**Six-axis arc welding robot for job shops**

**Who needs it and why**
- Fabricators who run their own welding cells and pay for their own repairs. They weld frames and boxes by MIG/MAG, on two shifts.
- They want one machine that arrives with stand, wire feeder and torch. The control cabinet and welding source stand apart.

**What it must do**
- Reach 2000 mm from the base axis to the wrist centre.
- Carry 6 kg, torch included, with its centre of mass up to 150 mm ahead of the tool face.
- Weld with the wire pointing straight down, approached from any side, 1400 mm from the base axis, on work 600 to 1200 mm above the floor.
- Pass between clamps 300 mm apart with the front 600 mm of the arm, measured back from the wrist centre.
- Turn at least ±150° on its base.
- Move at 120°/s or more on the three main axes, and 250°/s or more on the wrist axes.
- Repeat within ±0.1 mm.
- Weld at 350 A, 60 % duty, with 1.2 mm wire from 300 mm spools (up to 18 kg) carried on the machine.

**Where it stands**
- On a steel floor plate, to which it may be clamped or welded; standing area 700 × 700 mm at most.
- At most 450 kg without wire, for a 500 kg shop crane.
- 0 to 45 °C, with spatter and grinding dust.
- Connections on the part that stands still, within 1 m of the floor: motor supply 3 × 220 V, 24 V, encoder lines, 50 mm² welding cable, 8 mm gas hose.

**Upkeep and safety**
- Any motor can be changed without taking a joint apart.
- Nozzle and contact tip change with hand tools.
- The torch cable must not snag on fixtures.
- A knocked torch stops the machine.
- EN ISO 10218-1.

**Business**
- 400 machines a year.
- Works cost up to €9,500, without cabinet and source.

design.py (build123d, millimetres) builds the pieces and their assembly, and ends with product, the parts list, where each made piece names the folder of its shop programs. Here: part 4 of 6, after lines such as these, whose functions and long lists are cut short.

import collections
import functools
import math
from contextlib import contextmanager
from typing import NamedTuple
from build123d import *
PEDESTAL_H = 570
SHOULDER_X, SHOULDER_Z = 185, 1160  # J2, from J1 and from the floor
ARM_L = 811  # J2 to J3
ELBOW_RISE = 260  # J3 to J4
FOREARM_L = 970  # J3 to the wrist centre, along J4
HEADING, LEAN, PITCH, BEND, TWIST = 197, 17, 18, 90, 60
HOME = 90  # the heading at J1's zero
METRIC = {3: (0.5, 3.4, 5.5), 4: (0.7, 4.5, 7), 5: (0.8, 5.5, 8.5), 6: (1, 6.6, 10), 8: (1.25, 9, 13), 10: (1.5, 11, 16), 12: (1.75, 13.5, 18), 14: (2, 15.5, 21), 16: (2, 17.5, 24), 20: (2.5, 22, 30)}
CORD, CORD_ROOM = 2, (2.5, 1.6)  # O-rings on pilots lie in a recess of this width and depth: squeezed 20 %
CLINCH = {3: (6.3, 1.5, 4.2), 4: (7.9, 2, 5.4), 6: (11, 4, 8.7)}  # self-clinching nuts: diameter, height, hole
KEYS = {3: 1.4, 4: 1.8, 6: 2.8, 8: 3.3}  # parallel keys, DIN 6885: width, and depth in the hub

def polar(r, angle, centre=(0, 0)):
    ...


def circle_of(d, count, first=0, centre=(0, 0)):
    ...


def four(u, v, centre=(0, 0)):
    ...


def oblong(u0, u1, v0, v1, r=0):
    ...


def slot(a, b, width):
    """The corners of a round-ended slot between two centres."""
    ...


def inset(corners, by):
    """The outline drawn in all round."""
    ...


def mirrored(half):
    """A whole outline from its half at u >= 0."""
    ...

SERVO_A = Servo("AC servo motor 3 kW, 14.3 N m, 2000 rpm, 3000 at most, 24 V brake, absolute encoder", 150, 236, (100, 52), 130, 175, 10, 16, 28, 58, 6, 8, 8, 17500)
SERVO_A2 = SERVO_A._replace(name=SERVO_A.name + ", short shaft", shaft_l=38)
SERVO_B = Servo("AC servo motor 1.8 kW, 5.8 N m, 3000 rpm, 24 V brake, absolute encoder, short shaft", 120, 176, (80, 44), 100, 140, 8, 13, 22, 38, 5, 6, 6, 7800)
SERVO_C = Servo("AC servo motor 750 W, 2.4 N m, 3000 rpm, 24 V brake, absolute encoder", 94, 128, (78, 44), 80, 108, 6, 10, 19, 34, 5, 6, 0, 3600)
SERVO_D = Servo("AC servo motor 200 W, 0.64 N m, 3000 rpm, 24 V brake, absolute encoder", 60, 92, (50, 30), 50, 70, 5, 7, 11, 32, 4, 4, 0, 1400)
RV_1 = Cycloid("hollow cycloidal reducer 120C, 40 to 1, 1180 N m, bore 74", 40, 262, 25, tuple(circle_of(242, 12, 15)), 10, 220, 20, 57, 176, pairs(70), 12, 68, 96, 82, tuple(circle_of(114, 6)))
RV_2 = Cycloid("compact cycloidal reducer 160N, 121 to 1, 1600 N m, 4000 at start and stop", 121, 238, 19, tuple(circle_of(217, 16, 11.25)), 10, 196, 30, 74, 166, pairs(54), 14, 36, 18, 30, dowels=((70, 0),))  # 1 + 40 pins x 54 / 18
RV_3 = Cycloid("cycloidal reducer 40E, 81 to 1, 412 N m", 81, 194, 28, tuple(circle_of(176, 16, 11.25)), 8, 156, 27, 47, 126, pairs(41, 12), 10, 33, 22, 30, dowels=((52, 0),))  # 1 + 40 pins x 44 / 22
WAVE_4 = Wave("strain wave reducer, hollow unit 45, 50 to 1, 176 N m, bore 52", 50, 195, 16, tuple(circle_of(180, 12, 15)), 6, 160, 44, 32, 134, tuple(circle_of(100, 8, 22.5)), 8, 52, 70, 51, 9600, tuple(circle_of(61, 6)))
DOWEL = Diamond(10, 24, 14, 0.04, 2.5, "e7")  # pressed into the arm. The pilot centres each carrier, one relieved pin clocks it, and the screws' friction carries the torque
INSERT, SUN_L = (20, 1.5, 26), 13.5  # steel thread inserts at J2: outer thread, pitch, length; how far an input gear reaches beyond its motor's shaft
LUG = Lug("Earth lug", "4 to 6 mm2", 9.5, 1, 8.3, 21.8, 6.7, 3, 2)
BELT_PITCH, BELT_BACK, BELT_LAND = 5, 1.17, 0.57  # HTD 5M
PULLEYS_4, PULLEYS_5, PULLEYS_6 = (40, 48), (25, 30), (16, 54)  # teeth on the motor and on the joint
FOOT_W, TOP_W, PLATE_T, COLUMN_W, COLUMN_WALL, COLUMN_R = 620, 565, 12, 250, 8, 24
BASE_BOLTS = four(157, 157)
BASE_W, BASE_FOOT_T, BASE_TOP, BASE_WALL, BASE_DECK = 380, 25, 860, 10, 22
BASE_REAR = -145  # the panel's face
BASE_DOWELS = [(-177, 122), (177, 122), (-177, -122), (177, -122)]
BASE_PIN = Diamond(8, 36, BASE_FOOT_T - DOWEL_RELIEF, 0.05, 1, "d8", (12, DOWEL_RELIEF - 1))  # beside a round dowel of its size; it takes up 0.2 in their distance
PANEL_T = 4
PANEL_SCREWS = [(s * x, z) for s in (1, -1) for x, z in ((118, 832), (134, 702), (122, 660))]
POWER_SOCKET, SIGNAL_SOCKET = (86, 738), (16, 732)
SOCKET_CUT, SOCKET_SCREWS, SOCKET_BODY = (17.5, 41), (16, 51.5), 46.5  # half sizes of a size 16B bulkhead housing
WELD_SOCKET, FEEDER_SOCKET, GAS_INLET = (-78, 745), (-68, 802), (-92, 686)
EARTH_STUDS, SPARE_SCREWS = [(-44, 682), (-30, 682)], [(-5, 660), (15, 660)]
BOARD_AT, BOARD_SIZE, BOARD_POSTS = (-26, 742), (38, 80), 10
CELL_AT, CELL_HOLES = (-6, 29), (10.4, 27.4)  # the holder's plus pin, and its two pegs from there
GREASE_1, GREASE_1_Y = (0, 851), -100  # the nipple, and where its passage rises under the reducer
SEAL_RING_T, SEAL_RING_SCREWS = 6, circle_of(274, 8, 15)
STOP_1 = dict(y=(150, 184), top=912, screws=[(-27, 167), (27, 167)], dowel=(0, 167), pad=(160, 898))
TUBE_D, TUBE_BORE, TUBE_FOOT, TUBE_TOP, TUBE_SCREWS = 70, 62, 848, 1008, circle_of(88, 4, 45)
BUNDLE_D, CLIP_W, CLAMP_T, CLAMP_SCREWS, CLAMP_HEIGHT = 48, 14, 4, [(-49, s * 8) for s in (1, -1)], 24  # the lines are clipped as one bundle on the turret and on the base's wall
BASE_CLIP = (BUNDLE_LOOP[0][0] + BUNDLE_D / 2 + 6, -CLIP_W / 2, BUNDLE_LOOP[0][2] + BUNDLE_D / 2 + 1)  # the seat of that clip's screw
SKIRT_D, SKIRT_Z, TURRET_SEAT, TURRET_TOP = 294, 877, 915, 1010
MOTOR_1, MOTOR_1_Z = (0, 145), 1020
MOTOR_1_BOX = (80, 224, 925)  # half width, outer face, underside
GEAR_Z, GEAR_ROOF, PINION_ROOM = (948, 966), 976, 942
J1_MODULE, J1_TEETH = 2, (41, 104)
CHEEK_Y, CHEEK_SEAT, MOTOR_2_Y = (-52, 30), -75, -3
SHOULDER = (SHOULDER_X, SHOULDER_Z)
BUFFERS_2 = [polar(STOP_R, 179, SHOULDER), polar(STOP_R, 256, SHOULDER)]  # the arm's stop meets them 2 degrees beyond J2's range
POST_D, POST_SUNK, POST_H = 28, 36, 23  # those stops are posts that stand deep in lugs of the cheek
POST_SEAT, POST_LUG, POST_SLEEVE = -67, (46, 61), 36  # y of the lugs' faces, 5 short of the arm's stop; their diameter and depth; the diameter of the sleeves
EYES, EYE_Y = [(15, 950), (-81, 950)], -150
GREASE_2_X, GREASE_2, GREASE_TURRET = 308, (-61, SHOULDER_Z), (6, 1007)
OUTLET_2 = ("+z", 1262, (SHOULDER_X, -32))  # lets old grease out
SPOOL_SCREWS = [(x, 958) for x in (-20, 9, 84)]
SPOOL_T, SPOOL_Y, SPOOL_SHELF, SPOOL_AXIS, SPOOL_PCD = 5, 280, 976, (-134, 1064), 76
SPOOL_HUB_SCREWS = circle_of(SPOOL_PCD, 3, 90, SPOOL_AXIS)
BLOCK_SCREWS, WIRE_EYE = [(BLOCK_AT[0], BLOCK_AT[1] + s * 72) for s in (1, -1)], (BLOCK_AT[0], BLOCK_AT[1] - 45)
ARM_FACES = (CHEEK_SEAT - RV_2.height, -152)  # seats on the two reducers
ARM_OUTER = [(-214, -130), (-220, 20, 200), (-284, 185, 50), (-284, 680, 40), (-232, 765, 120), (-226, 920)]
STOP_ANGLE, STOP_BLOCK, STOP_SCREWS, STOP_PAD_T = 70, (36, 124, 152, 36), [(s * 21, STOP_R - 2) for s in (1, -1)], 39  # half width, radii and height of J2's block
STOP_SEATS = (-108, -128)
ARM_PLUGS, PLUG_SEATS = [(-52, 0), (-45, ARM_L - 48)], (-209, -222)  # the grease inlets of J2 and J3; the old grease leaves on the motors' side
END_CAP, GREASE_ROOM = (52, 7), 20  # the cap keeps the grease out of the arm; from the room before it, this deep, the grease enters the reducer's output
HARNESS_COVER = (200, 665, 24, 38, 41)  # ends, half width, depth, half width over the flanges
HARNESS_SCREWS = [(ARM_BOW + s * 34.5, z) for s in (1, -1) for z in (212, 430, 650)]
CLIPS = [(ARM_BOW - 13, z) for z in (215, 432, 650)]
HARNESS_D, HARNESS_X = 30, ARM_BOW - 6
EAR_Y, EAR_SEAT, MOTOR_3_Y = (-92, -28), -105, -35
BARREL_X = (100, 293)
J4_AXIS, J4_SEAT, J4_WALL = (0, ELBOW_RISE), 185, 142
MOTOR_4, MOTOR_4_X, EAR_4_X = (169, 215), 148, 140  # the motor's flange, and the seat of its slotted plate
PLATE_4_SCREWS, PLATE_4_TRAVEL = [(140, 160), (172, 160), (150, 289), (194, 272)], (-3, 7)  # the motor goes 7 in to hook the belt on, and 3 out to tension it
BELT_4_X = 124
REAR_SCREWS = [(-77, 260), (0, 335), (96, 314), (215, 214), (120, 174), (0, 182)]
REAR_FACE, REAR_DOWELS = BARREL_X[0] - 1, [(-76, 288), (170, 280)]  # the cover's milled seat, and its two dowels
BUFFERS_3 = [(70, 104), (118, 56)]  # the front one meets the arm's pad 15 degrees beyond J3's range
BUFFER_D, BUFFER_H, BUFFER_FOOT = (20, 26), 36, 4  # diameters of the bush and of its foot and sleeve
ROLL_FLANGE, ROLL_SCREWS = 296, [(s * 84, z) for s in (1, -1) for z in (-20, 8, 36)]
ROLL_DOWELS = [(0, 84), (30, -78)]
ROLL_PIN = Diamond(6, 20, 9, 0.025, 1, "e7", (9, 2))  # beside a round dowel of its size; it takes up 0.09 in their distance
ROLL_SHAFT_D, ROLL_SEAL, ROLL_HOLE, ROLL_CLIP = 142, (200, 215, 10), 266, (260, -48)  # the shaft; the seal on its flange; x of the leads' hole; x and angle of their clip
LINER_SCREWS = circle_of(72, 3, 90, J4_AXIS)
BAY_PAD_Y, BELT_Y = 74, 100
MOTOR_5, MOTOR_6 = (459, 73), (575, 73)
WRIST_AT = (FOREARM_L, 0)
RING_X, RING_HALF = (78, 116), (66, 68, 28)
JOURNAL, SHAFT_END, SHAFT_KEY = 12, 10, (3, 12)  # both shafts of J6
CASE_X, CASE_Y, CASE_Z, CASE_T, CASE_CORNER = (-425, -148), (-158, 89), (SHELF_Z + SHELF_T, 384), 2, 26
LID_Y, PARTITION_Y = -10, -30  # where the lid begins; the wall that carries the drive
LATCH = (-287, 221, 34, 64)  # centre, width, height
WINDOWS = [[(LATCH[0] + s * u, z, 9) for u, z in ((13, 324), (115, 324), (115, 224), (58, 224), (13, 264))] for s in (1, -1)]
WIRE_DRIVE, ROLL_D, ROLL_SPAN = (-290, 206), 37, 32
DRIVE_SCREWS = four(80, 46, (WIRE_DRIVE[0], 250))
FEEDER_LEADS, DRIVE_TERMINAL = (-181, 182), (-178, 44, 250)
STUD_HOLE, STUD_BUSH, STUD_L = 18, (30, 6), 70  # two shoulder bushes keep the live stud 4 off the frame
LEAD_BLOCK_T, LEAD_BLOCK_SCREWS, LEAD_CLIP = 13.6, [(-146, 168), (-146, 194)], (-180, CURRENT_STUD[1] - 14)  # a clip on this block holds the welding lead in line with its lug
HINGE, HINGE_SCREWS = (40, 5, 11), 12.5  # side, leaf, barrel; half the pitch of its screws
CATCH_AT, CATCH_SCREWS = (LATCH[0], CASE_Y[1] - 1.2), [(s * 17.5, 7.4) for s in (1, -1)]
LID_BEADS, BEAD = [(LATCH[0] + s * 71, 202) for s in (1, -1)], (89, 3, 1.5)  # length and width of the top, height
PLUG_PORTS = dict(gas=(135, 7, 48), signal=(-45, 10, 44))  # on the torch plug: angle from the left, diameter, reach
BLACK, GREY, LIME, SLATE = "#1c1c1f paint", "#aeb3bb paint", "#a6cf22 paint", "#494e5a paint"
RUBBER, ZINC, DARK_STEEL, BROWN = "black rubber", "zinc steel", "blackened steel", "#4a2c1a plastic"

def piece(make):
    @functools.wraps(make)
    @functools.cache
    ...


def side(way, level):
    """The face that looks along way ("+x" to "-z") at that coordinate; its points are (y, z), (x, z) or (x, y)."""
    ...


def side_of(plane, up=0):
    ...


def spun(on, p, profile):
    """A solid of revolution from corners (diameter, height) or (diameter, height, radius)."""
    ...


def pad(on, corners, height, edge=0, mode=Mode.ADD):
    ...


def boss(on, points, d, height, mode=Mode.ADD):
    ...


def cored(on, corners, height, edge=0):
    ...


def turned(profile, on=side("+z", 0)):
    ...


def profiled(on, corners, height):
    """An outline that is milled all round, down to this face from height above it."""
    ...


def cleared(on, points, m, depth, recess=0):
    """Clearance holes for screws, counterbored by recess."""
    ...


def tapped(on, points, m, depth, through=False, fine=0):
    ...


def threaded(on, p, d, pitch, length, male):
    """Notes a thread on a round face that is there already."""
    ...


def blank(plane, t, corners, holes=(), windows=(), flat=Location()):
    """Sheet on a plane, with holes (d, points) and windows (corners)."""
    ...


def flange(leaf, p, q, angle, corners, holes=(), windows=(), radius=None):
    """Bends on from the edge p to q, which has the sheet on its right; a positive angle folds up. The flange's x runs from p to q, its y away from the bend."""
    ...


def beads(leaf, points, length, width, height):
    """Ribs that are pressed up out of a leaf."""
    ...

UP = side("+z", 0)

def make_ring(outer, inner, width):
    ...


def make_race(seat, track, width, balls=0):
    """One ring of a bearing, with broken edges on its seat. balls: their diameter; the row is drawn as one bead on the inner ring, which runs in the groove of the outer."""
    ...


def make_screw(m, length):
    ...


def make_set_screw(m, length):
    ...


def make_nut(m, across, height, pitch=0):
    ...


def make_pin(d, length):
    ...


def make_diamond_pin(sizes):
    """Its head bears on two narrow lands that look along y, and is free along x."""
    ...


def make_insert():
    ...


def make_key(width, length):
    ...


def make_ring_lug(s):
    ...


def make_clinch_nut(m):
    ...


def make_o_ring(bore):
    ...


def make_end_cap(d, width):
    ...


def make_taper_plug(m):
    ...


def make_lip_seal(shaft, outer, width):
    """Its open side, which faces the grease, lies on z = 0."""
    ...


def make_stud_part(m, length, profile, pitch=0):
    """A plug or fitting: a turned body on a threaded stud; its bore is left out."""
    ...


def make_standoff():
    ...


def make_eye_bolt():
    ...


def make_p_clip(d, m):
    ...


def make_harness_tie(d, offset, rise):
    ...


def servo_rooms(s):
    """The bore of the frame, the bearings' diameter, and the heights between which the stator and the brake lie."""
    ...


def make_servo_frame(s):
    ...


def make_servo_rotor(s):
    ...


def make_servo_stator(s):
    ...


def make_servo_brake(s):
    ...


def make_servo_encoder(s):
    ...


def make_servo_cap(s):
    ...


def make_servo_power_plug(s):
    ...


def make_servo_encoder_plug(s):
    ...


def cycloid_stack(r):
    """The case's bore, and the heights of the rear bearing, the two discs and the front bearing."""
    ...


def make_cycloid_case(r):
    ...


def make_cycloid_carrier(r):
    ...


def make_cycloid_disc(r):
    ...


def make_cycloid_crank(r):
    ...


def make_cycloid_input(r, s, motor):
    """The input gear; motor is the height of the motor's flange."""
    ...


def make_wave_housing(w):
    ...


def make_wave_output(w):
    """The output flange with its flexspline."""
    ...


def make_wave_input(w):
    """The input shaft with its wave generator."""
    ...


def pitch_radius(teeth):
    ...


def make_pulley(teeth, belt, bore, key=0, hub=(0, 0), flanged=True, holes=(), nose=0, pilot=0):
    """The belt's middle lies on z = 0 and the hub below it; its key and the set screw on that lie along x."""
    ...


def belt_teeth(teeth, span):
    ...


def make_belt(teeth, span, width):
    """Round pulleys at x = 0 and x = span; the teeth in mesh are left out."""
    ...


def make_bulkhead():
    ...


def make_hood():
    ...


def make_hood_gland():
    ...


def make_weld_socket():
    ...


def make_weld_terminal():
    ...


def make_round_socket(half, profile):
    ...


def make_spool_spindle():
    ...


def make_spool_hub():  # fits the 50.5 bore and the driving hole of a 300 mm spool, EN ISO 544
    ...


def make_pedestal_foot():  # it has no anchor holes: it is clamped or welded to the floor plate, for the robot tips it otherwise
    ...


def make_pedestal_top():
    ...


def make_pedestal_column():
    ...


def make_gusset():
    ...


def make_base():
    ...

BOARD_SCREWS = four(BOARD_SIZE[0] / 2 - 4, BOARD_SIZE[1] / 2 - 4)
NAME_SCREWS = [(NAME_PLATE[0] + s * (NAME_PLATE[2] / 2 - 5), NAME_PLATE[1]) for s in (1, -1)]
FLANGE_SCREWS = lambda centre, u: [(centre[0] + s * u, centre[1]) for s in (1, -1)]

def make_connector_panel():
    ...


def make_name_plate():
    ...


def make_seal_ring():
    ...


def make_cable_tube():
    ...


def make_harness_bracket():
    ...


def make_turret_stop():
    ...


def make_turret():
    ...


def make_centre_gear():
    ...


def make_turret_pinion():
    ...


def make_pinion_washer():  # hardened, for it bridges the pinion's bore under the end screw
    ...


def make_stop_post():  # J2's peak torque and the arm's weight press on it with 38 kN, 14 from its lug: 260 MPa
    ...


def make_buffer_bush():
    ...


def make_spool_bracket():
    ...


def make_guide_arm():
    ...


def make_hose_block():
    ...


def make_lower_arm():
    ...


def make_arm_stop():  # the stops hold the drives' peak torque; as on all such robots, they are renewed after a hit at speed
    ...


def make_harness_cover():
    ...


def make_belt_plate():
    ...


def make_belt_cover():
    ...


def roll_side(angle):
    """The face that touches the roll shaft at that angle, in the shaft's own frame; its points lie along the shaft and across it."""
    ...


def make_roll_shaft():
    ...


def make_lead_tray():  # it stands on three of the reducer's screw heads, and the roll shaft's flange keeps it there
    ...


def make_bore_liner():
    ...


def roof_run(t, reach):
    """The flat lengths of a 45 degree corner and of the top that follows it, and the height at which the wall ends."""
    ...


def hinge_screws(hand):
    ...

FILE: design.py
@piece
def make_lead_block():
    (y, low), (_, high) = LEAD_BLOCK_SCREWS
    with BuildPart() as block:
        profiled(side("+x", 0), [(y + 8, low - 8, 4), (y + 8, high + 8, 4), (y - 24, high + 22, 4), (LEAD_CLIP[0] - 9, high + 22, 4), (LEAD_CLIP[0] - 9, high - 6, 4), (y - 8, low - 8, 4)], LEAD_BLOCK_T)
        cleared(side("+x", LEAD_BLOCK_T), LEAD_BLOCK_SCREWS, 4, LEAD_BLOCK_T)
        cleared(side("+x", LEAD_BLOCK_T), [LEAD_CLIP], 5, LEAD_BLOCK_T)
    return block.part


@piece
def make_stud_bush():
    (d, height), spigot = STUD_BUSH, CASE_T / 2 - 0.1
    with BuildPart() as bush:
        turned([(10.2, -spigot), (STUD_HOLE - 0.2, -spigot), (STUD_HOLE - 0.2, 0), (d, 0), (d, height - 1), (d - 2, height), (10.2, height)])
    return bush.part


@piece
def make_feeder_lid():
    t, (x0, x1), low = CASE_T, (CASE_X[0] + 2 * CASE_T, CASE_X[1] - 2 * CASE_T), CASE_Z[0]
    length, (corner, top, high) = x1 - x0, roof_run(t, CASE_Y[1] + t - LID_Y - 2)
    x, z, w, h = LATCH
    with BuildPart() as lid:
        wall = blank(Plane((0, CASE_Y[1] + t, 0), x_dir=(1, 0, 0), z_dir=(0, -1, 0)), t, [(x0 + 2, low), (x1 - 2, low), (x1 - 2, low + 2), (x1, low + 2), (x1, high - 4), (x1 - 2, high - 4), (x1 - 2, high), (x0 + 2, high), (x0 + 2, high - 4), (x0, high - 4), (x0, low + 2), (x0 + 2, low + 2)], windows=[*WINDOWS, [(*p, 1) for p in four(w / 2 - 3, h / 2 - 3, (x, z))]])
        beads(wall, LID_BEADS, *BEAD)
        slope = flange(wall, (x0 + 2, high), (x1 - 2, high), 45, oblong(0, length - 4, 0, corner))
        flange(slope, (0, corner), (length - 4, corner), 45, oblong(0, length - 4, 0, top), [(CLINCH[4][2], [(x - x0 - 2, top + 2 + LID_Y - y) for x, y in hinge_screws(1)])])
        for ends in (((x1, high - 4), (x1, low + 2)), ((x0, low + 2), (x0, high - 4))):
            flange(wall, *ends, 90, [(0, 0), (high - low - 6, 0), (high - low - 6, 44, 3), (0, 44, 3)])
    return lid.part


@piece
def make_feeder_window():
    with BuildPart() as window:
        blank(Plane.XZ, 2, [(x - LATCH[0], z, r) for x, z, r in inset(WINDOWS[0], -5)])
    return window.part


@piece
def make_hinge_leaf(hand):
    """The pin lies along x, half a barrel above the seat; the leaf toward -y carries it."""
    size, thick, barrel = HINGE
    half, pin = size / 2, [(0, barrel / 2)]
    x0, x1 = (5, half) if hand > 0 else (-half, 4.8)
    with BuildPart() as leaf:
        pad(UP, [(-half, hand * 5.8), (half, hand * 5.8), (half, hand * half, 3), (-half, hand * half, 3)], thick)
        pad(UP, oblong(x0, x1, hand, hand * 6), thick)
        boss(side("+x", x0), pin, barrel, x1 - x0)
        boss(side("+x", -half), pin, 5.04 if hand > 0 else 5, size, Mode.SUBTRACT if hand > 0 else Mode.ADD)
        add([spun(UP.up(thick), (s * HINGE_SCREWS, hand * HINGE_SCREWS), [(0, 0), (8.96, 0), (4.3, -2.33), (4.3, -thick), (0, -thick)]) for s in (1, -1)], mode=Mode.SUBTRACT)
    return leaf.part


@piece
def make_catch():
    """Its poles lie on y = 0."""
    with BuildPart() as catch:
        pad(UP, oblong(-23, 23, 0.8, 14, 3), 3)
        pad(UP, oblong(-12, 12, 0.8, 14), 13)
        for z in (2, 9.5):
            pad(UP.up(z), oblong(-10, 10, 0, 1), 1.5)
        for u, v in CATCH_SCREWS:
            cored(UP, oblong(u - 1.75, u + 1.75, v - 3, v + 3, 1.7), 3)
    return catch.part


@piece
def make_strike():
    with BuildPart() as strike:
        pad(side("-y", 0), oblong(-20, 20, 0.5, 12.5, 2), CASE_Y[1] - CATCH_AT[1])
    return strike.part


@piece
def make_latch():
    _, _, w, h = LATCH
    with BuildPart() as latch:
        pad(UP, [(*p, 3) for p in four(w / 2, h / 2)], 4, 1)
        pad(UP.up(-12), [(*p, 1) for p in four(w / 2 - 3, h / 2 - 3)], 12)
        pad(side("+x", -5), mirrored([(h / 2 - 2.5, -CASE_T - 0.05), (h / 2 - 3.2, -8)]), 10)  # barbs
        cored(UP.up(-12), [(*p, 1) for p in four(w / 2 - 4.2, h / 2 - 4.2)], 11)
        cored(UP, oblong(-10, 10, 2, 24, 3), 10)
    return latch.part


@piece
def make_wire_drive():
    """Seen from the left: its plate lies on z = 0 and its motor's axis is z."""
    x, z = WIRE_DRIVE
    local = lambda points: [(u - x, z - v) for u, v in points]
    line, end = z - ELBOW_RISE, CASE_X[1] - x - 92
    with BuildPart() as drive:
        pad(UP, oblong(-92, 92, line - 48, 24, 8), 10)
        add(spun(UP, (0, 0), [(0, -116), (60, -116), (64, -112), (64, 0), (0, 0)]))
        for s in (1, -1):  # pressure arms with their rolls and knobs
            pad(UP.up(10), [(s * 8, line - 22, 4), (s * 70, line - 16, 4), (s * 70, line - 40, 4), (s * 8, line - 40, 4)], 12)
            boss(UP.up(20), [(s * ROLL_SPAN, line - ROLL_D / 2 - 0.6)], ROLL_D, 18)
            add(spun(side("-y", line - 38), (s * 62, 16), [(0, 0), (8, 0), (8, 14), (22, 14), (20, 44), (0, 44)]))
            boss(UP.up(10), [(s * ROLL_SPAN, line + ROLL_D / 2 + 0.6)], 10, 29)
            boss(UP.up(39), [(s * ROLL_SPAN, line + ROLL_D / 2 + 0.6)], 18, 6)
            pad(UP.up(10), oblong(s * 58, s * 92, line - 12, line + 12, 3), 32)
        add(spun(side("+x", 92), (line, -PARTITION_Y), [(0, 0), (24, 0), (24, 20), (40, 20), (40, end), (33, end), (33, end + 12), (0, end + 12)]))  # Euro torch socket
        threaded(side("+x", 92 + end + 12), (line, -PARTITION_Y), 33, 2, 12, True)
        flag = (z - DRIVE_TERMINAL[2], DRIVE_TERMINAL[1] - PARTITION_Y)  # the socket's current terminal
        pad(side("+x", DRIVE_TERMINAL[0] - x), slot((line, -PARTITION_Y), flag, 24), 10)
        tapped(side("-x", DRIVE_TERMINAL[0] - x), [flag], 10, 10, True)
        boss(side("-x", -92), [(line, -PARTITION_Y)], 16, 50)  # wire inlet
        boss(UP.up(-20), [(0, 0)], 10.1, 40, Mode.SUBTRACT)
        boss(UP, local(DRIVE_SCREWS), METRIC[4][1], 10, Mode.SUBTRACT)
    return drive.part


FEED_ROLLS = [(s * ROLL_SPAN, WIRE_DRIVE[1] - ELBOW_RISE + ROLL_D / 2 + 0.6) for s in (1, -1)]
ROLL_GEAR_D = 50


@piece
def make_feed_pinion():
    with BuildPart() as pinion:
        d = 2 * math.hypot(*FEED_ROLLS[0]) - ROLL_GEAR_D - 0.6
        add(spun(UP, (0, 0), [(0, -20), (10, -20), (10, 10.5), (d, 10.5), (d, 18), (0, 18)]))
    return pinion.part


@piece
def make_feed_roll():
    with BuildPart() as roll:
        y = -PARTITION_Y
        add(spun(UP, (0, 0), [(10.1, 10.1), (ROLL_GEAR_D - 14, 10.1), (ROLL_GEAR_D - 14, 10.5), (ROLL_GEAR_D, 10.5), (ROLL_GEAR_D, 18), (ROLL_D, 18), (ROLL_D, y - 1), (ROLL_D - 1.4, y), (ROLL_D, y + 1), (ROLL_D, 38.9), (10.1, 38.9)]))
    return roll.part


def plug_port(name):
    """The end face of a port on the torch plug's sleeve."""
    angle, _, reach = PLUG_PORTS[name]
    return Plane((*polar(reach, angle), 118), x_dir=(0, 0, 1), z_dir=(*polar(1, angle), 0))


@piece
def make_torch_plug(nut):
    """The machine end of the torch cable: its brass nut, or its sleeve with the gas nipple and the sensor lead's outlet."""
    with BuildPart() as plug:
        if nut:
            add(spun(UP, (0, 0), [(33, 0), (40, 0), (40, 12), (33, 12)]))
            threaded(UP.up(12), (0, 0), 33, 2, 12, False)
            pad(UP.up(12), circle_of(58, 8, 22.5), 28)
        else:
            add(spun(UP, (0, 0), [(0, 40), (58, 40), (64, 46), (68, 130), (52, 150), (46, 190), (0, 190)]))
            for name, (_, d, _) in PLUG_PORTS.items():
                add(spun(side_of(plug_port(name)), (0, 0), [(0, 0), (d, 0), (d, -8), (d + 6, -8), (d + 6, -20), (0, -20)]))
    return plug.part


@piece
def make_battery_board():
    with BuildPart() as board:
        pad(UP, [(*p, 2) for p in four(BOARD_SIZE[0] / 2, BOARD_SIZE[1] / 2)], 1.6)
        boss(UP, BOARD_SCREWS + [(CELL_AT[0], CELL_AT[1] - v) for v in CELL_HOLES], 3.2, 1.6, Mode.SUBTRACT)
    return board.part


FLOOR = Location()
TURRET = Rot(0, 0, HEADING)
ARM = TURRET * Pos(SHOULDER_X, 0, SHOULDER_Z) * Rot(0, -LEAN, 0)
ELBOW = ARM * Pos(0, 0, ARM_L) * Rot(0, LEAN - PITCH, 0)
FOREARM = ELBOW * Pos(0, 0, ELBOW_RISE)
WRIST = FOREARM * Pos(FOREARM_L, 0, 0) * Rot(0, BEND, 0)
FLANGE = WRIST * Rot(TWIST, 0, 0)
FRAMES = dict(base=FLOOR, turret=TURRET, arm=ARM, elbow=ELBOW, forearm=FOREARM, wrist=WRIST, flange=FLANGE)
ALONG_X = side("+x", 0).spot()  # turns a piece's z into a link's x
X, Y, Z = Vector(1, 0, 0), Vector(0, 1, 0), Vector(0, 0, 1)

# ================================================================ The parts list, filled as the robot is put together
PIECES, SHAPES, AT = {}, {}, collections.defaultdict(list)
BODIES, JOINS, JOINTS, COUPLES, CABLES, ORDER = {body: [] for body in FRAMES}, [], [], [], [], [[]]
STEEL, SHEET, IRON, CAST_ALLOY, ALLOY, GEAR_STEEL, BRASS = "mild steel S235", "steel DC01", "ductile iron", "aluminium A356", "aluminium 6061-T6", "alloy steel 42CrMo4", "brass C360"
LAMINATE, CASE_STEEL, CARBON_STEEL = "phenolic laminate", "case-hardening steel 16MnCr5", "steel C45"
# The A356 castings come from the foundry hardened to T6, which their routes leave out


def listed(v):
    return [round(c, 4) for c in v]


def point(body, p):
    return listed((FRAMES[body] * Pos(*p)).position)


def heading(body, v):
    return listed((Location((0, 0, 0), FRAMES[body].orientation) * Pos(*v)).position)


def threads_of(make, sizes, holes):
    make(*sizes)
    found = []
    for kind, *cut in make.cuts[sizes]:
        if kind == "thread":
            on, p, d, pitch, length, male = cut
            found.append({"male": male, "d": d, "pitch": pitch, "from": listed(on.at(p)), "to": listed(on.at(p, -length))})
        elif kind == "tap" and holes:
            on, points, m, depth, _, pitch = cut
            found += [{"male": False, "d": m, "pitch": pitch, "from": listed(on.at(p)), "to": listed(on.at(p, -depth))} for p in points]
    return {"threads": found} if found else {}


def made(name, make, material, finish, **words):
    SHAPES[name] = make()
    PIECES[name] = {"folder": make.__name__.removeprefix("make_"), "material": material, "finish": finish, **threads_of(make, (), False), **words}
    return name


def bought(name, sold_as, finish, grams, make, *sizes, material="steel", **words):
    """Without grams it weighs as solid steel."""
    SHAPES[name] = make(*sizes)
    grams = grams or SHAPES[name].volume * 0.00785
    PIECES[name] = {"bought": sold_as, "finish": finish, "material": material, "grams": round(grams, 1 if grams < 1 else None), **threads_of(make, sizes, True), **words}
    return name


def standard(name, sold_as, make, *sizes, **words):
    SHAPES[name], PIECES[name] = make(*sizes), {"bought": sold_as, **words}
    return name


def copy(name, body, place=FLOOR):
    """A copy on that body; its place is given in the frame of the body's link."""
    AT[name].append(FRAMES[body] * place)
    BODIES[body].append(f"{name}-{len(AT[name])}")
    return BODIES[body][-1]


def step(copies, body, way, travel):
    ORDER[-1].append({"put": copies, "from": heading(body, way), "travel": travel} if ORDER[-1] else {"put": copies})


def steer(body, *moves):
    """Gives the last step a way of several moves, from its place outward."""
    last = ORDER[-1][-1]
    ORDER[-1][-1] = {"put": last["put"], "path": [heading(body, move) for move in moves]}


def fit(name, body, place=FLOOR, way=Z, travel=40, to=None, by="press"):
    """Puts copies in from that way, and joins them to what is there."""
    copies = [copy(name, body, p) for p in (place if isinstance(place, list) else [place])]
    step(copies, body, way, travel)
    JOINS.extend([c, other, by] for c in copies for other in ([to] if isinstance(to, str) else to or []))
    return copies[0]


@contextmanager
def aside(name, body, way, travel):
    """A group that is built on the bench and then put in as one."""
    ORDER.append([])
    yield
    steps = ORDER.pop()
    ORDER[-1] += [{"group": name, "steps": steps}, {"put": ["@" + name], "from": heading(body, way), "travel": travel}]


def screws(body, on, points, m, length, place=FLOOR, finish=ZINC):
    """Cap screws whose heads bear on that face of a piece at that place: class 12.9, put in with medium threadlocker."""
    name = standard(f"{'Black screw' if finish == DARK_STEEL else 'Screw'} M{m}x{length}", f"ISO4762 M{m}x{length}", make_screw, m, length, finish=finish)
    return fit(name, body, [place * on.spot(p) for p in points], Plane(place * on.spot()).z_dir, length + 2)


def set_screw(body, place, m, length):
    return fit(standard(f"Set screw M{m}x{length}", f"ISO4026 M{m}x{length}", make_set_screw, m, length), body, place, Plane(place).z_dir, length + 2)


def dowels(body, places, d, length, to, way=None, travel=30):
    fit(standard(f"Dowel {d}x{length}", f"ISO2338 {d}x{length}", make_pin, d, length), body, places, way or Plane(places[0]).z_dir, travel, to)


def diamond_pins(body, places, pin, to):
    """The x of each place points to the dowel or pilot that the pin works with."""
    name = "Diamond pin" + f" {pin.d}x{pin.length}" * (pin != DOWEL)
    sold_as = f"relieved locating pin {pin.d} x {pin.length}, hardened, shank p6, head {pin.fit}" + ", with collar" * bool(pin.collar[0])
    fit(bought(name, sold_as, "steel", 0, make_diamond_pin, pin), body, places, Plane(places[0]).z_dir, 30, to)


def toward(p, q):
    return math.degrees(math.atan2(q[1] - p[1], q[0] - p[0]))


def shaft_key(body, place, at, *path):
    """In the keyseat that looks along the x of that place."""
    width, length = SHAFT_KEY
    on = side("+x", SHAFT_END / 2 - 1.8)
    fit(bought("Key", f"parallel key DIN6885 A {width} x {width} x {length}, steel C45", "steel", 0, make_key, width, length), body, place * on.spot((0, at)))
    steer("wrist", 4 * Plane(place).x_dir, *path)


def end_screw(body, place):
    """Clamps a hub on the end of its shaft."""
    fit(bought("End washer", "large washer M4, ISO 7093, 4.3 x 12 x 1", ZINC, 0, make_ring, 12, 4.3, 1), body, place, Plane(place).z_dir, 5)
    screws(body, UP.up(1), [(0, 0)], 4, 10, place)


def earth_stud(body, outside, p, wall, turn, *way, size=LUG):
    """A screw through the wall; behind it a washer that bites through the paint, the lead's lug and a nut."""
    inside, length = outside.back(wall), wall + 6
    fit(standard(f"Earth stud M4x{length}", f"ISO4762 M4x{length}", make_screw, 4, length, finish=ZINC), body, outside.spot(p), outside.n, length + 2)
    washer = bought("Earth lock washer", "serrated lock washer M4, DIN 6798", ZINC, 0, make_ring, 8, 4.3, 0.5)
    lug = bought(size.name, f"crimp ring lug M4, for {size.wire}", "tin", size.grams, make_ring_lug, size, material="copper")
    for name, up in ((washer, 0), (lug, 0.5), (standard("Nut M4", "ISO4032 M4", make_nut, 4, 7, 3.2), 0.5 + size.t)):
        fit(name, body, inside.up(up).spot(p, turn))
        steer(body, 22 * inside.n, *way)


def clinch_nuts(body, on, points, m, sheet):
    fit(standard(f"Clinch nut M{m}", f"CLINCH M{m}", make_clinch_nut, m), body, [on.spot(p) for p in points], on.n, 5, sheet)


def o_ring(body, place, d):
    """In the recess of a seat whose mouth is at that place. The flat joints that have none get anaerobic gasket, which isn't drawn."""
    fit(standard(f"O-ring {d}", f"ORING {d}x{CORD}", make_o_ring, d), body, place * Pos(0, 0, -CORD_ROOM[1] / 2), Plane(place).z_dir, 10)


def fitting(name, sold_as, finish, grams, body, on, points, *sizes, material="brass"):
    return fit(bought(name, sold_as, finish, grams, make_stud_part, *sizes, material=material), body, [on.spot(p) for p in points], on.n, sizes[1] + 4)


def lock_nuts(body, on, points):
    fit(standard("Lock nut M10", "ISO4035 M10", make_nut, 10, 16, 5), body, [on.spot(p) for p in points], on.n, 14)


def grease_plugs(body, on, points):
    fitting("Grease plug", "screw plug M8 x 1 with sealing ring and yellow cap; a nipple takes its place for greasing", "#f0cf10 plastic", 8, body, on, points, 8, 8, ((16, 0), (16, 3), (13, 5)), 1)


def flush_plug(body, way, level, p, m=8):
    on, name = side(way, level), "Flush plug" + f" M{m}" * (m != 8)
    fit(bought(name, f"taper screw plug DIN906 M{m}x1, steel, hexagon socket {m // 2}", DARK_STEEL, 0, make_taper_plug, m), body, on.spot(p), on.n, 12)


def stop_posts():
    """J2's overtravel stops. The lug takes the load; the screw only keeps the post in."""
    seat, length = side("-y", POST_SEAT), POST_H - 1
    fit(made("Stop post", make_stop_post, GEAR_STEEL, DARK_STEEL), "turret", [seat.up(-POST_SUNK).spot(p) for p in BUFFERS_2], seat.n, 60)
    sleeve = bought("Buffer sleeve", f"polyurethane sleeve {POST_SLEEVE} x {POST_D - 1} x {length}, 90 Shore A", RUBBER, 11, make_ring, POST_SLEEVE, POST_D - 1, length, material="TPU")
    for number, p in enumerate(BUFFERS_2, 1):
        fit(sleeve, "turret", seat.spot(p), seat.n, 30, f"Stop post-{number}")
    screws("turret", seat.up(POST_H - 9), BUFFERS_2, 8, 65)


def buffers(on):
    """J3's overtravel stops: a steel bush in a soft sleeve, clamped by a screw."""
    (bush, outer), length, places = BUFFER_D, BUFFER_H - BUFFER_FOOT, lambda up: [on.up(up).spot(p) for p in BUFFERS_3]
    fit(made("Buffer bush", make_buffer_bush, GEAR_STEEL, DARK_STEEL), "elbow", places(0), on.n, 20)
    sleeve = bought("Buffer sleeve J3", f"polyurethane sleeve {outer} x {bush} x {length}, 90 Shore A", RUBBER, 9, make_ring, outer, bush, length, material="TPU")
    fit(sleeve, "elbow", places(BUFFER_FOOT), on.n, 40)
    fit(standard("Washer M12", "ISO7089 M12", make_ring, 24, 13, 2.5, finish=DARK_STEEL), "elbow", places(BUFFER_H), on.n, 10)
    screws("elbow", on.up(BUFFER_H + 2.5), BUFFERS_3, 12, 55, finish=DARK_STEEL)


def lip_seal(body, place, way, to, shaft, outer, width, travel=30):
    name = bought(f"Shaft seal {shaft}", f"radial shaft seal {shaft} x {outer} x {width} NBR", RUBBER, outer * width / 20, make_lip_seal, shaft, outer, width, material="rubber NBR")
    fit(name, body, place, way, travel, to)


def bearing(label, sold_as, bore, outer, width, grams, inside, outside, way, travel, split=None, balls=0):
    """inside and outside: the body, the place, and the copy that the ring is pressed on or None."""
    middle, rings = split or (bore + outer) / 2, []
    for ring, sizes, (body, place, seat) in (("inner", (bore, middle, width), inside), ("outer", (outer, middle + 0.06, width), outside)):
        name = f"{label} {ring} ring"
        share = abs(sizes[0] ** 2 - middle**2) / (outer**2 - bore**2)
        rings.append(copy(bought(name, sold_as, "steel", round(grams * share, 1), make_race, *sizes, balls), body, place))
        JOINS.extend([[rings[-1], seat, "press"]] if seat else [])
    step(rings, outside[0], way, travel)
    return rings


def hinge(name, on, moves, place, **words):
    """A joint about the z axis of a place on the first body."""
    FRAMES.setdefault(moves, FRAMES[on])
    BODIES.setdefault(moves, [])
    JOINTS.append({"name": name, "type": "hinge", "on": on, "moves": moves, "at": point(on, place.position), "axis": heading(on, Plane(place).z_dir), **words})
    return moves


def leaf_of(make, number):
    make()
    return [cut[1] for cut in make.cuts[()] if cut[0] == "leaf"][number]


# ================================================================ Drive units
def servo(axis, s, body, place):
    """A motor, whose rotor turns on a joint of its own; gives that joint's body."""
    rotor, label = hinge(f"{axis} motor", body, f"{axis} rotor", place), f"{axis} motor"
    seat, neck = servo_rooms(s)[1], s.shaft + 4
    parts = [("frame", body, SLATE, 0.24, make_servo_frame), ("stator", body, "copper", 0.38, make_servo_stator), ("rotor", rotor, "steel", 0.2, make_servo_rotor), ("brake", body, DARK_STEEL, 0.11, make_servo_brake), ("encoder", body, "black plastic", 0.01, make_servo_encoder), ("cap", body, SLATE, 0.02, make_servo_cap)]
    parts += [(plug, body, "aluminium" if s.large else "black plastic", 0.005, make) for plug, make in (("power plug", make_servo_power_plug), ("encoder plug", make_servo_encoder_plug))]
    copies = [copy(bought(f"{label} {part}", s.name, finish, share * s.grams, make, s), on, place) for part, on, finish, share, make in parts]
    copies += [copy(bought(f"{label} bearing", s.name, "steel", 0.015 * s.grams, make_ring, seat, neck + 0.04, s.flange), body, place * Pos(0, 0, z)) for z in (0, s.length - s.flange)]
    step(copies, body, Plane(place).z_dir, s.shaft_l + 20)
    return rotor


def motor_screws(s, body, place, length):
    screws(body, UP.up(s.flange), s.screws(), s.m, length, place)


def cycloid(axis, r, case, carrier, more=()):
    """case, carrier: the body and the place of each."""
    room, rear, discs, _, front = cycloid_stack(r)
    part = lambda name, finish, *make: bought(f"{axis} reducer {name}", r.name, finish, None, *make)
    copies = [copy(part("case", DARK_STEEL, make_cycloid_case, r), *case), copy(part("carrier", DARK_STEEL, make_cycloid_carrier, r), *carrier)]
    copies += [copy(part("bearing", "steel", make_ring, room, room - 20, 10), case[0], case[1] * Pos(0, 0, z)) for z in (rear, front)]
    copies += [copy(part("disc", "steel", make_cycloid_disc, r), carrier[0], carrier[1] * Pos(0, 0, z)) for z in discs]
    copies += [copy(part("crank", "steel", make_cycloid_crank, r), carrier[0], carrier[1] * Pos(*p)) for p in circle_of(2 * r.cranks, 3)]
    if not more:
        o_ring(*case, r.pilot)
    step([*copies, *more], case[0], Plane(case[1]).z_dir, r.back + 30)


def cycloid_input(axis, r, s, motor, body, place):
    return copy(bought(f"{axis} reducer input gear", r.name, "steel", None, make_cycloid_input, r, s, motor), body, place)


def geared(axis, follower, ratio, driven="carrier", driving="input gear"):
    COUPLES.append({"follows": follower, "drive": axis, "ratio": ratio, "between": [f"{axis} reducer {driving}-1", f"{axis} reducer {driven}-1"], "unit": True})


def direct_drive(axis, r, s, body, seat, motor, length):
    """A motor whose shaft carries the reducer's input gear."""
    height = (seat.inverse() * motor).position.Z
    o_ring(body, motor, s.pilot)
    with aside(f"{axis} motor", body, Plane(motor).z_dir, s.shaft_l + 60):
        rotor = servo(axis, s, body, motor)
        step([cycloid_input(axis, r, s, height, rotor, motor * Rot(180, 0, 0) * Pos(0, 0, -height))], body, -Plane(motor).z_dir, s.shaft_l + 10)
        screws(rotor, side("-z", -s.shaft_l - SUN_L), [(0, 0)], s.end_m, 30 if s.large else 25, motor)
    motor_screws(s, body, motor, length)
    geared(axis, f"{axis} motor", r.ratio, "crank")


def wave(axis, w, body, place, output, way):
    """output: the body and the place of the output flange. Gives the input's body."""
    shaft = hinge(f"{axis} input", body, f"{axis} input", place)
    part = lambda name, share, make: bought(f"{axis} reducer {name}", w.name, DARK_STEEL, share * w.grams, make, w)
    step([copy(part("housing", 0.5, make_wave_housing), body, place), copy(part("output", 0.32, make_wave_output), *output), copy(part("input", 0.18, make_wave_input), shaft, place)], body, way, 160)
    geared(axis, f"{axis} input", -w.ratio, "output", "input")
    return shaft


def pulley(name, body, place, way, teeth, belt, bore, key=0, hub=(0, 0), flanged=True, holes=(), nose=0, pilot=0):
    grams = 0.0085 * (pitch_radius(teeth) ** 2 - bore**2 / 4) * (belt + 5) + 10
    found = fit(bought(name, f"timing pulley HTD 5M, {teeth} teeth, {belt} wide, bore {bore}" + ", no flanges" * (not flanged) + f", pilot {pilot} H7" * bool(pilot), "aluminium", grams, make_pulley, teeth, belt, bore, key, hub, flanged, holes, nose, pilot, material="aluminium"), body, place, way, 60)
    if hub[0]:
        set_screw(body, place * side("+x", bore / 2 + KEYS[key] - 0.3 + 5).spot((0, -belt / 2 - 2.5 - hub[1] / 2)), 4, 5)
    return found


def belt(axis, body, on, centres, teeth, width, follows, drive, wheels):
    a, b = (on.at(p) for p in centres)
    span = (b - a).length
    name = bought(f"{axis} belt", f"timing belt HTD {BELT_PITCH * belt_teeth(teeth, span)}-5M-{width}", RUBBER, span * width / 130, make_belt, teeth, span, width, material="rubber")
    found = copy(name, body, Location(Plane(a, x_dir=b - a, z_dir=on.n)))
    ORDER[-1].append({"put": [found], "in_place": "wound"})  # it is slipped over the pulleys while the motor is loose, and the motor is then drawn back
    COUPLES.append({"follows": follows, "drive": drive, "between": wheels, "belt": found})


def cable(d, finish, *points):
    """points: a body, a point in its frame, and the cable's direction there if that matters."""
    CABLES.append({"d": d, "finish": finish, "through": [[body, point(body, p), *(heading(body, Vector(*w).normalized()) for w in way)] for body, p, *way in points]})


# ================================================================ The six axes
PANEL_FACE = side("-y", BASE_REAR - PANEL_T)
MOTOR_AT = {
    "J1": ("turret", SERVO_A, side("+z", MOTOR_1_Z).spot(MOTOR_1)),
    "J2": ("turret", SERVO_A2, side("+y", MOTOR_2_Y).spot(SHOULDER, 180)),
    "J3": ("elbow", SERVO_B, side("+y", MOTOR_3_Y).spot()),
    "J4": ("elbow", SERVO_C, side("+x", MOTOR_4_X).spot(MOTOR_4)),
    "J5": ("forearm", SERVO_D, side("+y", -BAY_PAD_Y).spot(MOTOR_5, -90)),
    "J6": ("forearm", SERVO_D, side("-y", BAY_PAD_Y).spot(MOTOR_6, -90)),
}


def lay_axes():
    j1, j3 = HEADING - HOME, PITCH - LEAN
    hinge("J1", "base", "turret", Pos(0, 0, BASE_TOP), range=[-170 - j1, 170 - j1])
    hinge("J2", "turret", "arm", side("+y", ARM_FACES[0]).spot(SHOULDER), range=[LEAN - 85, LEAN + 150])
    hinge("J3", "arm", "elbow", side("+y", ARM_FACES[1]).spot((0, ARM_L)), range=[j3 - 80, j3 + 80])
    hinge("J4", "elbow", "forearm", side("+x", J4_SEAT + WAVE_4.height).spot(J4_AXIS), range=[-150, 150])
    hinge("J5", "forearm", "wrist", side("+y", 0).spot(WRIST_AT), range=[-105 - BEND, 130 - BEND])
    hinge("J6", "wrist", "flange", side("+x", RING_X[1]).spot(), range=[-220 - TWIST, 220 - TWIST])


def weld_pedestal():
    foot = fit(made("Pedestal foot", make_pedestal_foot, STEEL, BLACK), "base")
    column = fit(made("Pedestal column", make_pedestal_column, STEEL, BLACK), "base", Pos(0, 0, PLATE_T), Z, 20, foot, "weld")
    for turn in (0, 90, 180, 270):
        place = Rot(0, 0, turn) * side("-y", PLATE_T / 2).spot((COLUMN_W / 2, PLATE_T))
        fit(made("Gusset", make_gusset, STEEL, BLACK), "base", place, Plane(place).x_dir, 200, [foot, column], "weld")
    fit(made("Pedestal top", make_pedestal_top, STEEL, BLACK), "base", Pos(0, 0, PEDESTAL_H - PLATE_T), Z, 20, column, "weld")


def p_clip(name, d, grams, body, place, length, travel=10):
    """A rubber-lined clip that its M5 screw draws tight on a line."""
    fit(bought(name, f"rubber-lined P-clip {d} mm, DIN 3016", ZINC, grams, make_p_clip, d, 5), body, place, Plane(place).z_dir, travel)
    screws(body, UP.up(2), [(0, 0)], 5, length, place)


def turret_clamp():
    """A bracket beside the J1 axis, with a clip round the whole bundle."""
    place = Pos(0, 0, TURRET_TOP)
    with aside("turret clamp", "turret", Z, 20):
        fit(made("Harness bracket", make_harness_bracket, STEEL, BLACK), "turret", place)
        p_clip("Harness clip", BUNDLE_D, 30, "turret", place * side("+x", -BUNDLE_D / 2 - 1).spot((-BUNDLE_D / 2 - 6, CLAMP_HEIGHT)), 8)
    screws("turret", UP.up(CLAMP_T), CLAMP_SCREWS, 5, 12, place)


def build_turret():
    turret, seat = fit(made("Turret", make_turret, IRON, BLACK), "turret"), side("-z", TURRET_SEAT)
    lip_seal("turret", Pos(0, 0, GEAR_ROOF + 12), -Z, turret, TUBE_D, 90, 10, 125)
    sun = hinge("J1 input", "turret", "J1 input", Pos(0, 0, GEAR_ROOF))
    race, mesh = Pos(0, 0, GEAR_ROOF), Rot(0, 0, 90 / J1_TEETH[1])
    o_ring("turret", seat.spot(), RV_1.pilot)
    with aside("J1 reducer", "turret", -Z, 130):
        cycloid("J1", RV_1, ("turret", seat.spot()), ("base", seat.spot()), [cycloid_input("J1", RV_1, SERVO_A, TURRET_SEAT - GEAR_Z[0], sun, mesh * seat.spot())])
        with aside("centre gear", "turret", Z, 20):  # the bearing is pressed on while the gear lies on the press's table
            gear = fit(made("Centre gear", make_centre_gear, GEAR_STEEL, "steel"), sun, mesh * Pos(0, 0, GEAR_Z[0]))
            bearing("Centre bearing", "deep groove ball bearing 6816, 80 x 100 x 10", 80, 100, 10, 150, (sun, race, gear), ("turret", race, None), Z, 20, balls=5.5)
        screws(sun, side("+z", GEAR_Z[1]), RV_1.sun_screws, 6, 25, mesh)
    screws("turret", seat.up(RV_1.flange_t), RV_1.screws, RV_1.m, 40)
    geared("J1", "J1 input", RV_1.ratio)
    _, s, motor = MOTOR_AT["J1"]
    o_ring("turret", motor, s.pilot)
    with aside("J1 motor", "turret", Z, 100):
        rotor = servo("J1", s, "turret", motor)
        pinion = fit(made("Turret pinion", make_turret_pinion, GEAR_STEEL, "steel"), rotor, Pos(*MOTOR_1, GEAR_Z[0] - 1), -Z, 70)
        fit(made("Pinion washer", make_pinion_washer, CARBON_STEEL, DARK_STEEL), rotor, Pos(*MOTOR_1, GEAR_Z[0] - 5), -Z, 10)
        screws(rotor, side("-z", GEAR_Z[0] - 5), [MOTOR_1], s.end_m, 35)
    motor_screws(s, "turret", motor, 30)
    COUPLES.append({"follows": "J1 motor", "drive": "J1 input", "ratio": -J1_TEETH[1] / J1_TEETH[0], "between": [pinion, gear]})
    fit(bought("Eye bolt", "eye bolt DIN 580 M16", ZINC, 280, make_eye_bolt), "turret", [side("-y", EYE_Y).spot(p, 50) for p in EYES], -Y, 32)
    turret_clamp()
    stop_posts()
    flush_plug("turret", *OUTLET_2)
    grease_plugs("turret", side("+y", MOTOR_1_BOX[1]), [GREASE_TURRET])
    grease_plugs("turret", side("+x", GREASE_2_X), [GREASE_2])


def build_panel():
    face, inside = PANEL_FACE, side("+y", BASE_REAR)
    fit(made("Connector panel", make_connector_panel, STEEL, BLACK), "base", Pos(0, BASE_REAR, 0))
    fit(made("Name plate", make_name_plate, "aluminium 5052-H32", "aluminium"), "base", Pos(0, BASE_REAR - PANEL_T, 0), -Y, 10)
    screws("base", face.up(1), NAME_SCREWS, 3, 5)
    for centre, label in ((POWER_SOCKET, "Power"), (SIGNAL_SOCKET, "Signal")):
        sold_as = f"heavy-duty connector 16B, {'modular, 12 poles 50 A and 18 poles 10 A, 500 V' if label == 'Power' else '72 poles 10 A 250 V'}, bulkhead housing and hood"
        parts = [("socket", "#9a9da1 paint", 320, make_bulkhead), ("plug", "#9a9da1 paint", 300, make_hood), ("gland", "nickel", 80, make_hood_gland)]
        step([copy(bought(f"{label} {part}", sold_as, finish, grams, make, material="aluminium"), "base", face.spot(centre, 180 * (label == "Signal"))) for part, finish, grams, make in parts], "base", -Y, 30)
        screws("base", face.up(4), four(*SOCKET_SCREWS, centre), 4, 8)
    parts = [("Weld socket", "black plastic", 70, make_weld_socket, "PA6"), ("Weld terminal", "tin", 90, make_weld_terminal, "copper")]
    step([copy(bought(name, "insulated welding current feed-through 400 A, crimp barrel for 50 mm2", finish, grams, make, material=material), "base", face.spot(WELD_SOCKET)) for name, finish, grams, make, material in parts], "base", -Y, 40)
    screws("base", face.up(5), FLANGE_SCREWS(WELD_SOCKET, 27), 4, 10)
    fit(bought("Feeder socket", "round panel socket, 12 poles 5 A, with cap", "black plastic", 45, make_round_socket, 13, ((24, 0), (24, 8), (28, 8), (28, 16)), material="zinc"), "base", face.spot(FEEDER_SOCKET), -Y, 25)
    screws("base", face.up(3), four(13, 13, FEEDER_SOCKET), 3, 6, finish=DARK_STEEL)
    fitting("Gas inlet", "bulkhead push-in fitting, 8 mm hose", "nickel", 30, "base", face, [GAS_INLET], 10, 12, ((18, 0), (18, 6), (14, 6), (14, 18)))
    lock_nuts("base", inside, [GAS_INLET])
    screws("base", face, EARTH_STUDS[:1], 4, 8)  # for an earth strap outside
    screws("base", face, SPARE_SCREWS, 3, 6)  # for a cable tag
    earth_stud("base", face, EARTH_STUDS[1], PANEL_T, 0)
    posts = [(BOARD_AT[0] + u, BOARD_AT[1] + v) for u, v in BOARD_SCREWS]
    fit(bought("Board post", f"hexagon spacer M3 x {BOARD_POSTS}, male and female", "brass", 2, make_standoff, material="brass"), "base", [inside.spot(p) for p in posts], Y, 10)
    fit(made("Battery board", make_battery_board, "FR4", "green"), "base", inside.up(BOARD_POSTS).spot(BOARD_AT), Y, 20)
    screws("base", inside.up(BOARD_POSTS + 1.6), posts, 3, 6)


def build_base():
    top = side("+z", BASE_TOP)
    with aside("base", "base", Z, 60):
        base = fit(made("Base", make_base, IRON, BLACK), "base")
        diamond_pins("base", [side("-z", PEDESTAL_H + BASE_FOOT_T).spot(BASE_DOWELS[1], 180)], BASE_PIN, base)
        fit(made("Cable tube", make_cable_tube, STEEL, "steel"), "base", Pos(0, 0, TUBE_FOOT), Z, 30)
        screws("base", side("+z", TUBE_FOOT + 5), TUBE_SCREWS, 4, 12)
        ring = fit(made("Seal ring", make_seal_ring, ALLOY, BLACK), "base", top.spot(), Z, 180)
        lip_seal("base", top.up(6.5).spot(), Z, ring, RV_1.pilot, RV_1.pilot + 20, 10)
        screws("base", top.up(SEAL_RING_T), SEAL_RING_SCREWS, 6, 14)
        dowels("base", [top.up(-12).spot(STOP_1["dowel"])], DOWEL.d, DOWEL.length, base)
        fit(made("Turret stop", make_turret_stop, GEAR_STEEL, DARK_STEEL), "base", top.spot(), Z, 30)
        screws("base", top.up(12), STOP_1["screws"], 12, 30, finish=DARK_STEEL)
        for way, x in (("+x", 10), ("-x", -10)):
            fitting("Stop pad", "polyurethane buffer 20 x 6 on an M6 stud, 90 Shore A", RUBBER, 7, "base", side(way, x), [STOP_1["pad"]], 6, 8, ((20, 0), (20, 5), (18, 6)), material="TPU")
        p_clip("Harness clip", BUNDLE_D, 30, "base", side("-z", BASE_CLIP[2]).spot(BASE_CLIP[:2], 180), 12, 110)
        with aside("turret", "base", Z, 200):
            build_turret()
        screws("base", side("-z", BASE_TOP - BASE_DECK), RV_1.out_screws, RV_1.out_m, 35)
        with aside("panel", "base", -Y, 50):
            build_panel()
        screws("base", PANEL_FACE, PANEL_SCREWS, 6, 10)
        grease_plugs("base", side("-y", BASE_REAR), [GREASE_1])
    dowels("base", [Pos(*BASE_DOWELS[0], PEDESTAL_H + BASE_FOOT_T - BASE_PIN.length)], BASE_PIN.d, BASE_PIN.length, base, travel=40)
    screws("base", side("+z", PEDESTAL_H + BASE_FOOT_T + 2), BASE_BOLTS, 20, 65, finish=DARK_STEEL)
    under = side("-z", PEDESTAL_H - PLATE_T)
    fit(standard("Washer M20", "ISO7089 M20", make_ring, 37, 21, 3), "base", [under.spot(p) for p in BASE_BOLTS], -Z, 35)
    fit(standard("Nut M20", "ISO4032 M20", make_nut, 20, 30, 18), "base", [under.up(3).spot(p) for p in BASE_BOLTS], -Z, 35)


def build_spool_holder():
    axis, tab = side("+y", SPOOL_Y).spot(SPOOL_AXIS, 180), leaf_of(make_guide_arm, 1).top()
    sold_as, hub = "wire spool hub with friction brake, for 300 mm spools to 18 kg", hinge("spool", "turret", "spool", axis * Pos(0, 0, 60), holds_by=["Spool spindle-1", "Spool hub-1"])
    with aside("spool holder", "turret", Y, 40):
        fit(made("Spool bracket", make_spool_bracket, STEEL, BLACK), "turret")
        fit(made("Guide arm", make_guide_arm, STEEL, BLACK), "turret", FLOOR, -Y, 30)
        step([copy(bought("Spool spindle", sold_as, DARK_STEEL, 700, make_spool_spindle), "turret", axis), copy(bought("Spool hub", sold_as, "black plastic", 450, make_spool_hub, material="PA6"), hub, axis)], "turret", Y, 30)
        screws("turret", side("-y", SPOOL_Y - 2 * SPOOL_T), SPOOL_HUB_SCREWS, 6, 18, finish=DARK_STEEL)
        fit(made("Hose block", make_hose_block, "acetal (POM)", "black plastic"), "turret", tab.spot(), tab.n, 20)
        screws("turret", tab.up(11), BLOCK_SCREWS, 5, 16, finish=DARK_STEEL)
    screws("turret", side("+y", MOTOR_1_BOX[1] + SPOOL_T), SPOOL_SCREWS, 8, 16, finish=DARK_STEEL)

def build_shoulder():
    seat, depth = side("-y", CHEEK_SEAT), HARNESS_COVER[3]
    outer = side("-y", ARM_OUTER[2][0])
    cycloid("J2", RV_2, ("turret", seat.spot(SHOULDER)), ("arm", seat.spot()))
    screws("turret", UP.up(RV_2.flange_t), RV_2.screws, RV_2.m, 35, seat.spot(SHOULDER))
    with aside("lower arm", "arm", -Y, 80):
        arm = fit(made("Lower arm", make_lower_arm, CAST_ALLOY, GREY), "arm")
        hubs = [(side("+y", y), z, reducer) for y, z, reducer in zip(ARM_FACES, (0, ARM_L), (RV_2, RV_3))]
        cap = bought("End cap", "sealing end cap {} x {} NBR".format(*END_CAP), RUBBER, 16, make_end_cap, *END_CAP, material="rubber NBR")
        fit(cap, "arm", [on.up(-GREASE_ROOM - END_CAP[1]).spot((0, z)) for on, z, _ in hubs], Y, 40, arm)
        insert = bought("Thread insert", "key-locking steel thread insert M{}, outside M{} x {}, {} long".format(RV_2.out_m, *INSERT), "steel", 0, make_insert)
        fit(insert, "arm", [hubs[0][0].up(-0.3).spot(p) for p in RV_2.out_screws], Y, 60)
        diamond_pins("arm", [on.up(-DOWEL.shank).spot((u, z + v)) for on, z, reducer in hubs for u, v in reducer.dowels], DOWEL, arm)
        stop = side("+y", STOP_SEATS[0]).spot() * Rot(0, 0, 270 - STOP_ANGLE)
        dowels("arm", [stop * Pos(0, STOP_SCREWS[0][1], -20)], 16, 40, arm)
        fit(made("Arm stop", make_arm_stop, STEEL, DARK_STEEL), "arm", stop, Y, 30)
        screws("arm", UP.up(STOP_BLOCK[3] - 12), STOP_SCREWS, 12, 50, stop, DARK_STEEL)
        with aside("harness cover", "arm", -Y, 30):
            back, inside = outer.up(depth + 1.5), side("+y", ARM_OUTER[2][0] - depth)
            fit(made("Harness cover", make_harness_cover, SHEET, BLACK), "arm")
            tie = bought("Harness tie", f"cable tie for a {HARNESS_D} mm bundle, on a saddle with M3 insert", "black plastic", 4, make_harness_tie, HARNESS_D, HARNESS_X - CLIPS[0][0], depth / 2, material="PA6")
            fit(tie, "arm", [inside.spot(p) for p in CLIPS], Y, 50)
            fit(bought("Cable clip", "P-clip 16 mm", ZINC, 12, make_p_clip, 16, 3), "arm", [back.spot(p) for p in CLIPS], -Y, 20)
            screws("arm", back.up(2), CLIPS, 3, 8)
        screws("arm", outer.up(1.5), HARNESS_SCREWS, 5, 10)
        for y, plug in zip(PLUG_SEATS, ARM_PLUGS):
            grease_plugs("arm", side("-y", y), [plug])
    screws("arm", side("-z", cycloid_stack(RV_2)[1]), RV_2.out_screws, RV_2.out_m, 120, seat.spot(), DARK_STEEL)
    direct_drive("J2", RV_2, SERVO_A2, "turret", seat.spot(SHOULDER), MOTOR_AT["J2"][2], 28)


def build_roll_drive():
    seat, rear, plane = side("+x", J4_SEAT), side("-x", REAR_FACE), side("+x", BELT_4_X)
    shaft = wave("J4", WAVE_4, "elbow", seat.spot(J4_AXIS), ("forearm", seat.spot()), X)
    screws("elbow", UP.up(WAVE_4.flange_t), WAVE_4.screws, WAVE_4.m, 28, seat.spot(J4_AXIS))
    out = seat.up(WAVE_4.height)
    fit(made("Lead tray", make_lead_tray, "PA6", "black plastic"), "elbow", side("+x", 0).spot(J4_AXIS), X, 110)
    with aside("roll shaft", "forearm", X, 100):
        roll, pins = fit(made("Roll shaft", make_roll_shaft, ALLOY, GREY), "forearm", out.spot()), side("+x", ROLL_FLANGE - ROLL_PIN.shank - ROLL_PIN.collar[1])
        dowels("forearm", [pins.spot(ROLL_DOWELS[0])], ROLL_PIN.d, ROLL_PIN.length, roll)
        diamond_pins("forearm", [pins.spot(ROLL_DOWELS[1], toward(*ROLL_DOWELS[::-1]))], ROLL_PIN, roll)
        clip = out.spot() * roll_side(ROLL_CLIP[1]).spot((ROLL_CLIP[0], 0))
        fit(bought("Lead clip", "rubber-lined P-clip 12 mm", ZINC, 8, make_p_clip, 12, 4), "forearm", clip, Plane(clip).z_dir, 40)
        screws("forearm", UP.up(2), [(0, 0)], 4, 10, clip)
    screws("forearm", out.up(10), WAVE_4.out_screws, WAVE_4.out_m, 25)
    lip_seal("elbow", side("-x", BARREL_X[1] - 0.5).spot(J4_AXIS), X, "Elbow-1", *ROLL_SEAL)  # its lip looks out, against dust
    large = pulley("J4 pulley", shaft, plane.spot(J4_AXIS), -X, PULLEYS_4[1], 15, WAVE_4.bore, flanged=False, holes=WAVE_4.in_screws, pilot=WAVE_4.shaft)  # the belt slides on from the side
    screws(shaft, side("-z", -10), WAVE_4.in_screws, 4, 28, plane.spot(J4_AXIS))
    _, s, motor = MOTOR_AT["J4"]
    with aside("J4 motor", "elbow", X, 200):
        rotor = servo("J4", s, "elbow", motor)
        fit(made("Belt plate", make_belt_plate, STEEL, GREY), "elbow", FLOOR, -X, 40)
        motor_screws(s, "elbow", motor, 16)
        small = pulley("J4 motor pulley", rotor, side("-x", BELT_4_X).spot(MOTOR_4), -X, PULLEYS_4[0], 15, s.shaft, s.key, (34, 7))
    fit(standard("Washer M5", "ISO7089 M5", make_ring, 10, 5.3, 1), "elbow", [side("+x", MOTOR_4_X).spot(p) for p in PLATE_4_SCREWS], X, 10)
    screws("elbow", side("+x", MOTOR_4_X + 1), PLATE_4_SCREWS, 5, 20)
    belt("J4", "elbow", plane, (MOTOR_4, J4_AXIS), PULLEYS_4, 15, "J4 motor", "J4 input", [small, large])
    dowels("elbow", [rear.up(-8.5).spot(p) for p in REAR_DOWELS], 4, 12, "Elbow-1")
    with aside("belt cover", "elbow", -X, 20):
        cover = fit(made("Belt cover", make_belt_cover, "aluminium 5052-H32", GREY), "elbow")
        clinch_nuts("elbow", rear.back(0), LINER_SCREWS, 4, cover)
    screws("elbow", rear.up(3), REAR_SCREWS, 5, 10)
    fit(made("Bore liner", make_bore_liner, "acetal (POM)", "black plastic"), "elbow", side("+x", REAR_FACE - 3).spot(J4_AXIS), -X, 160)
    screws("elbow", rear.up(8), LINER_SCREWS, 4, 10)
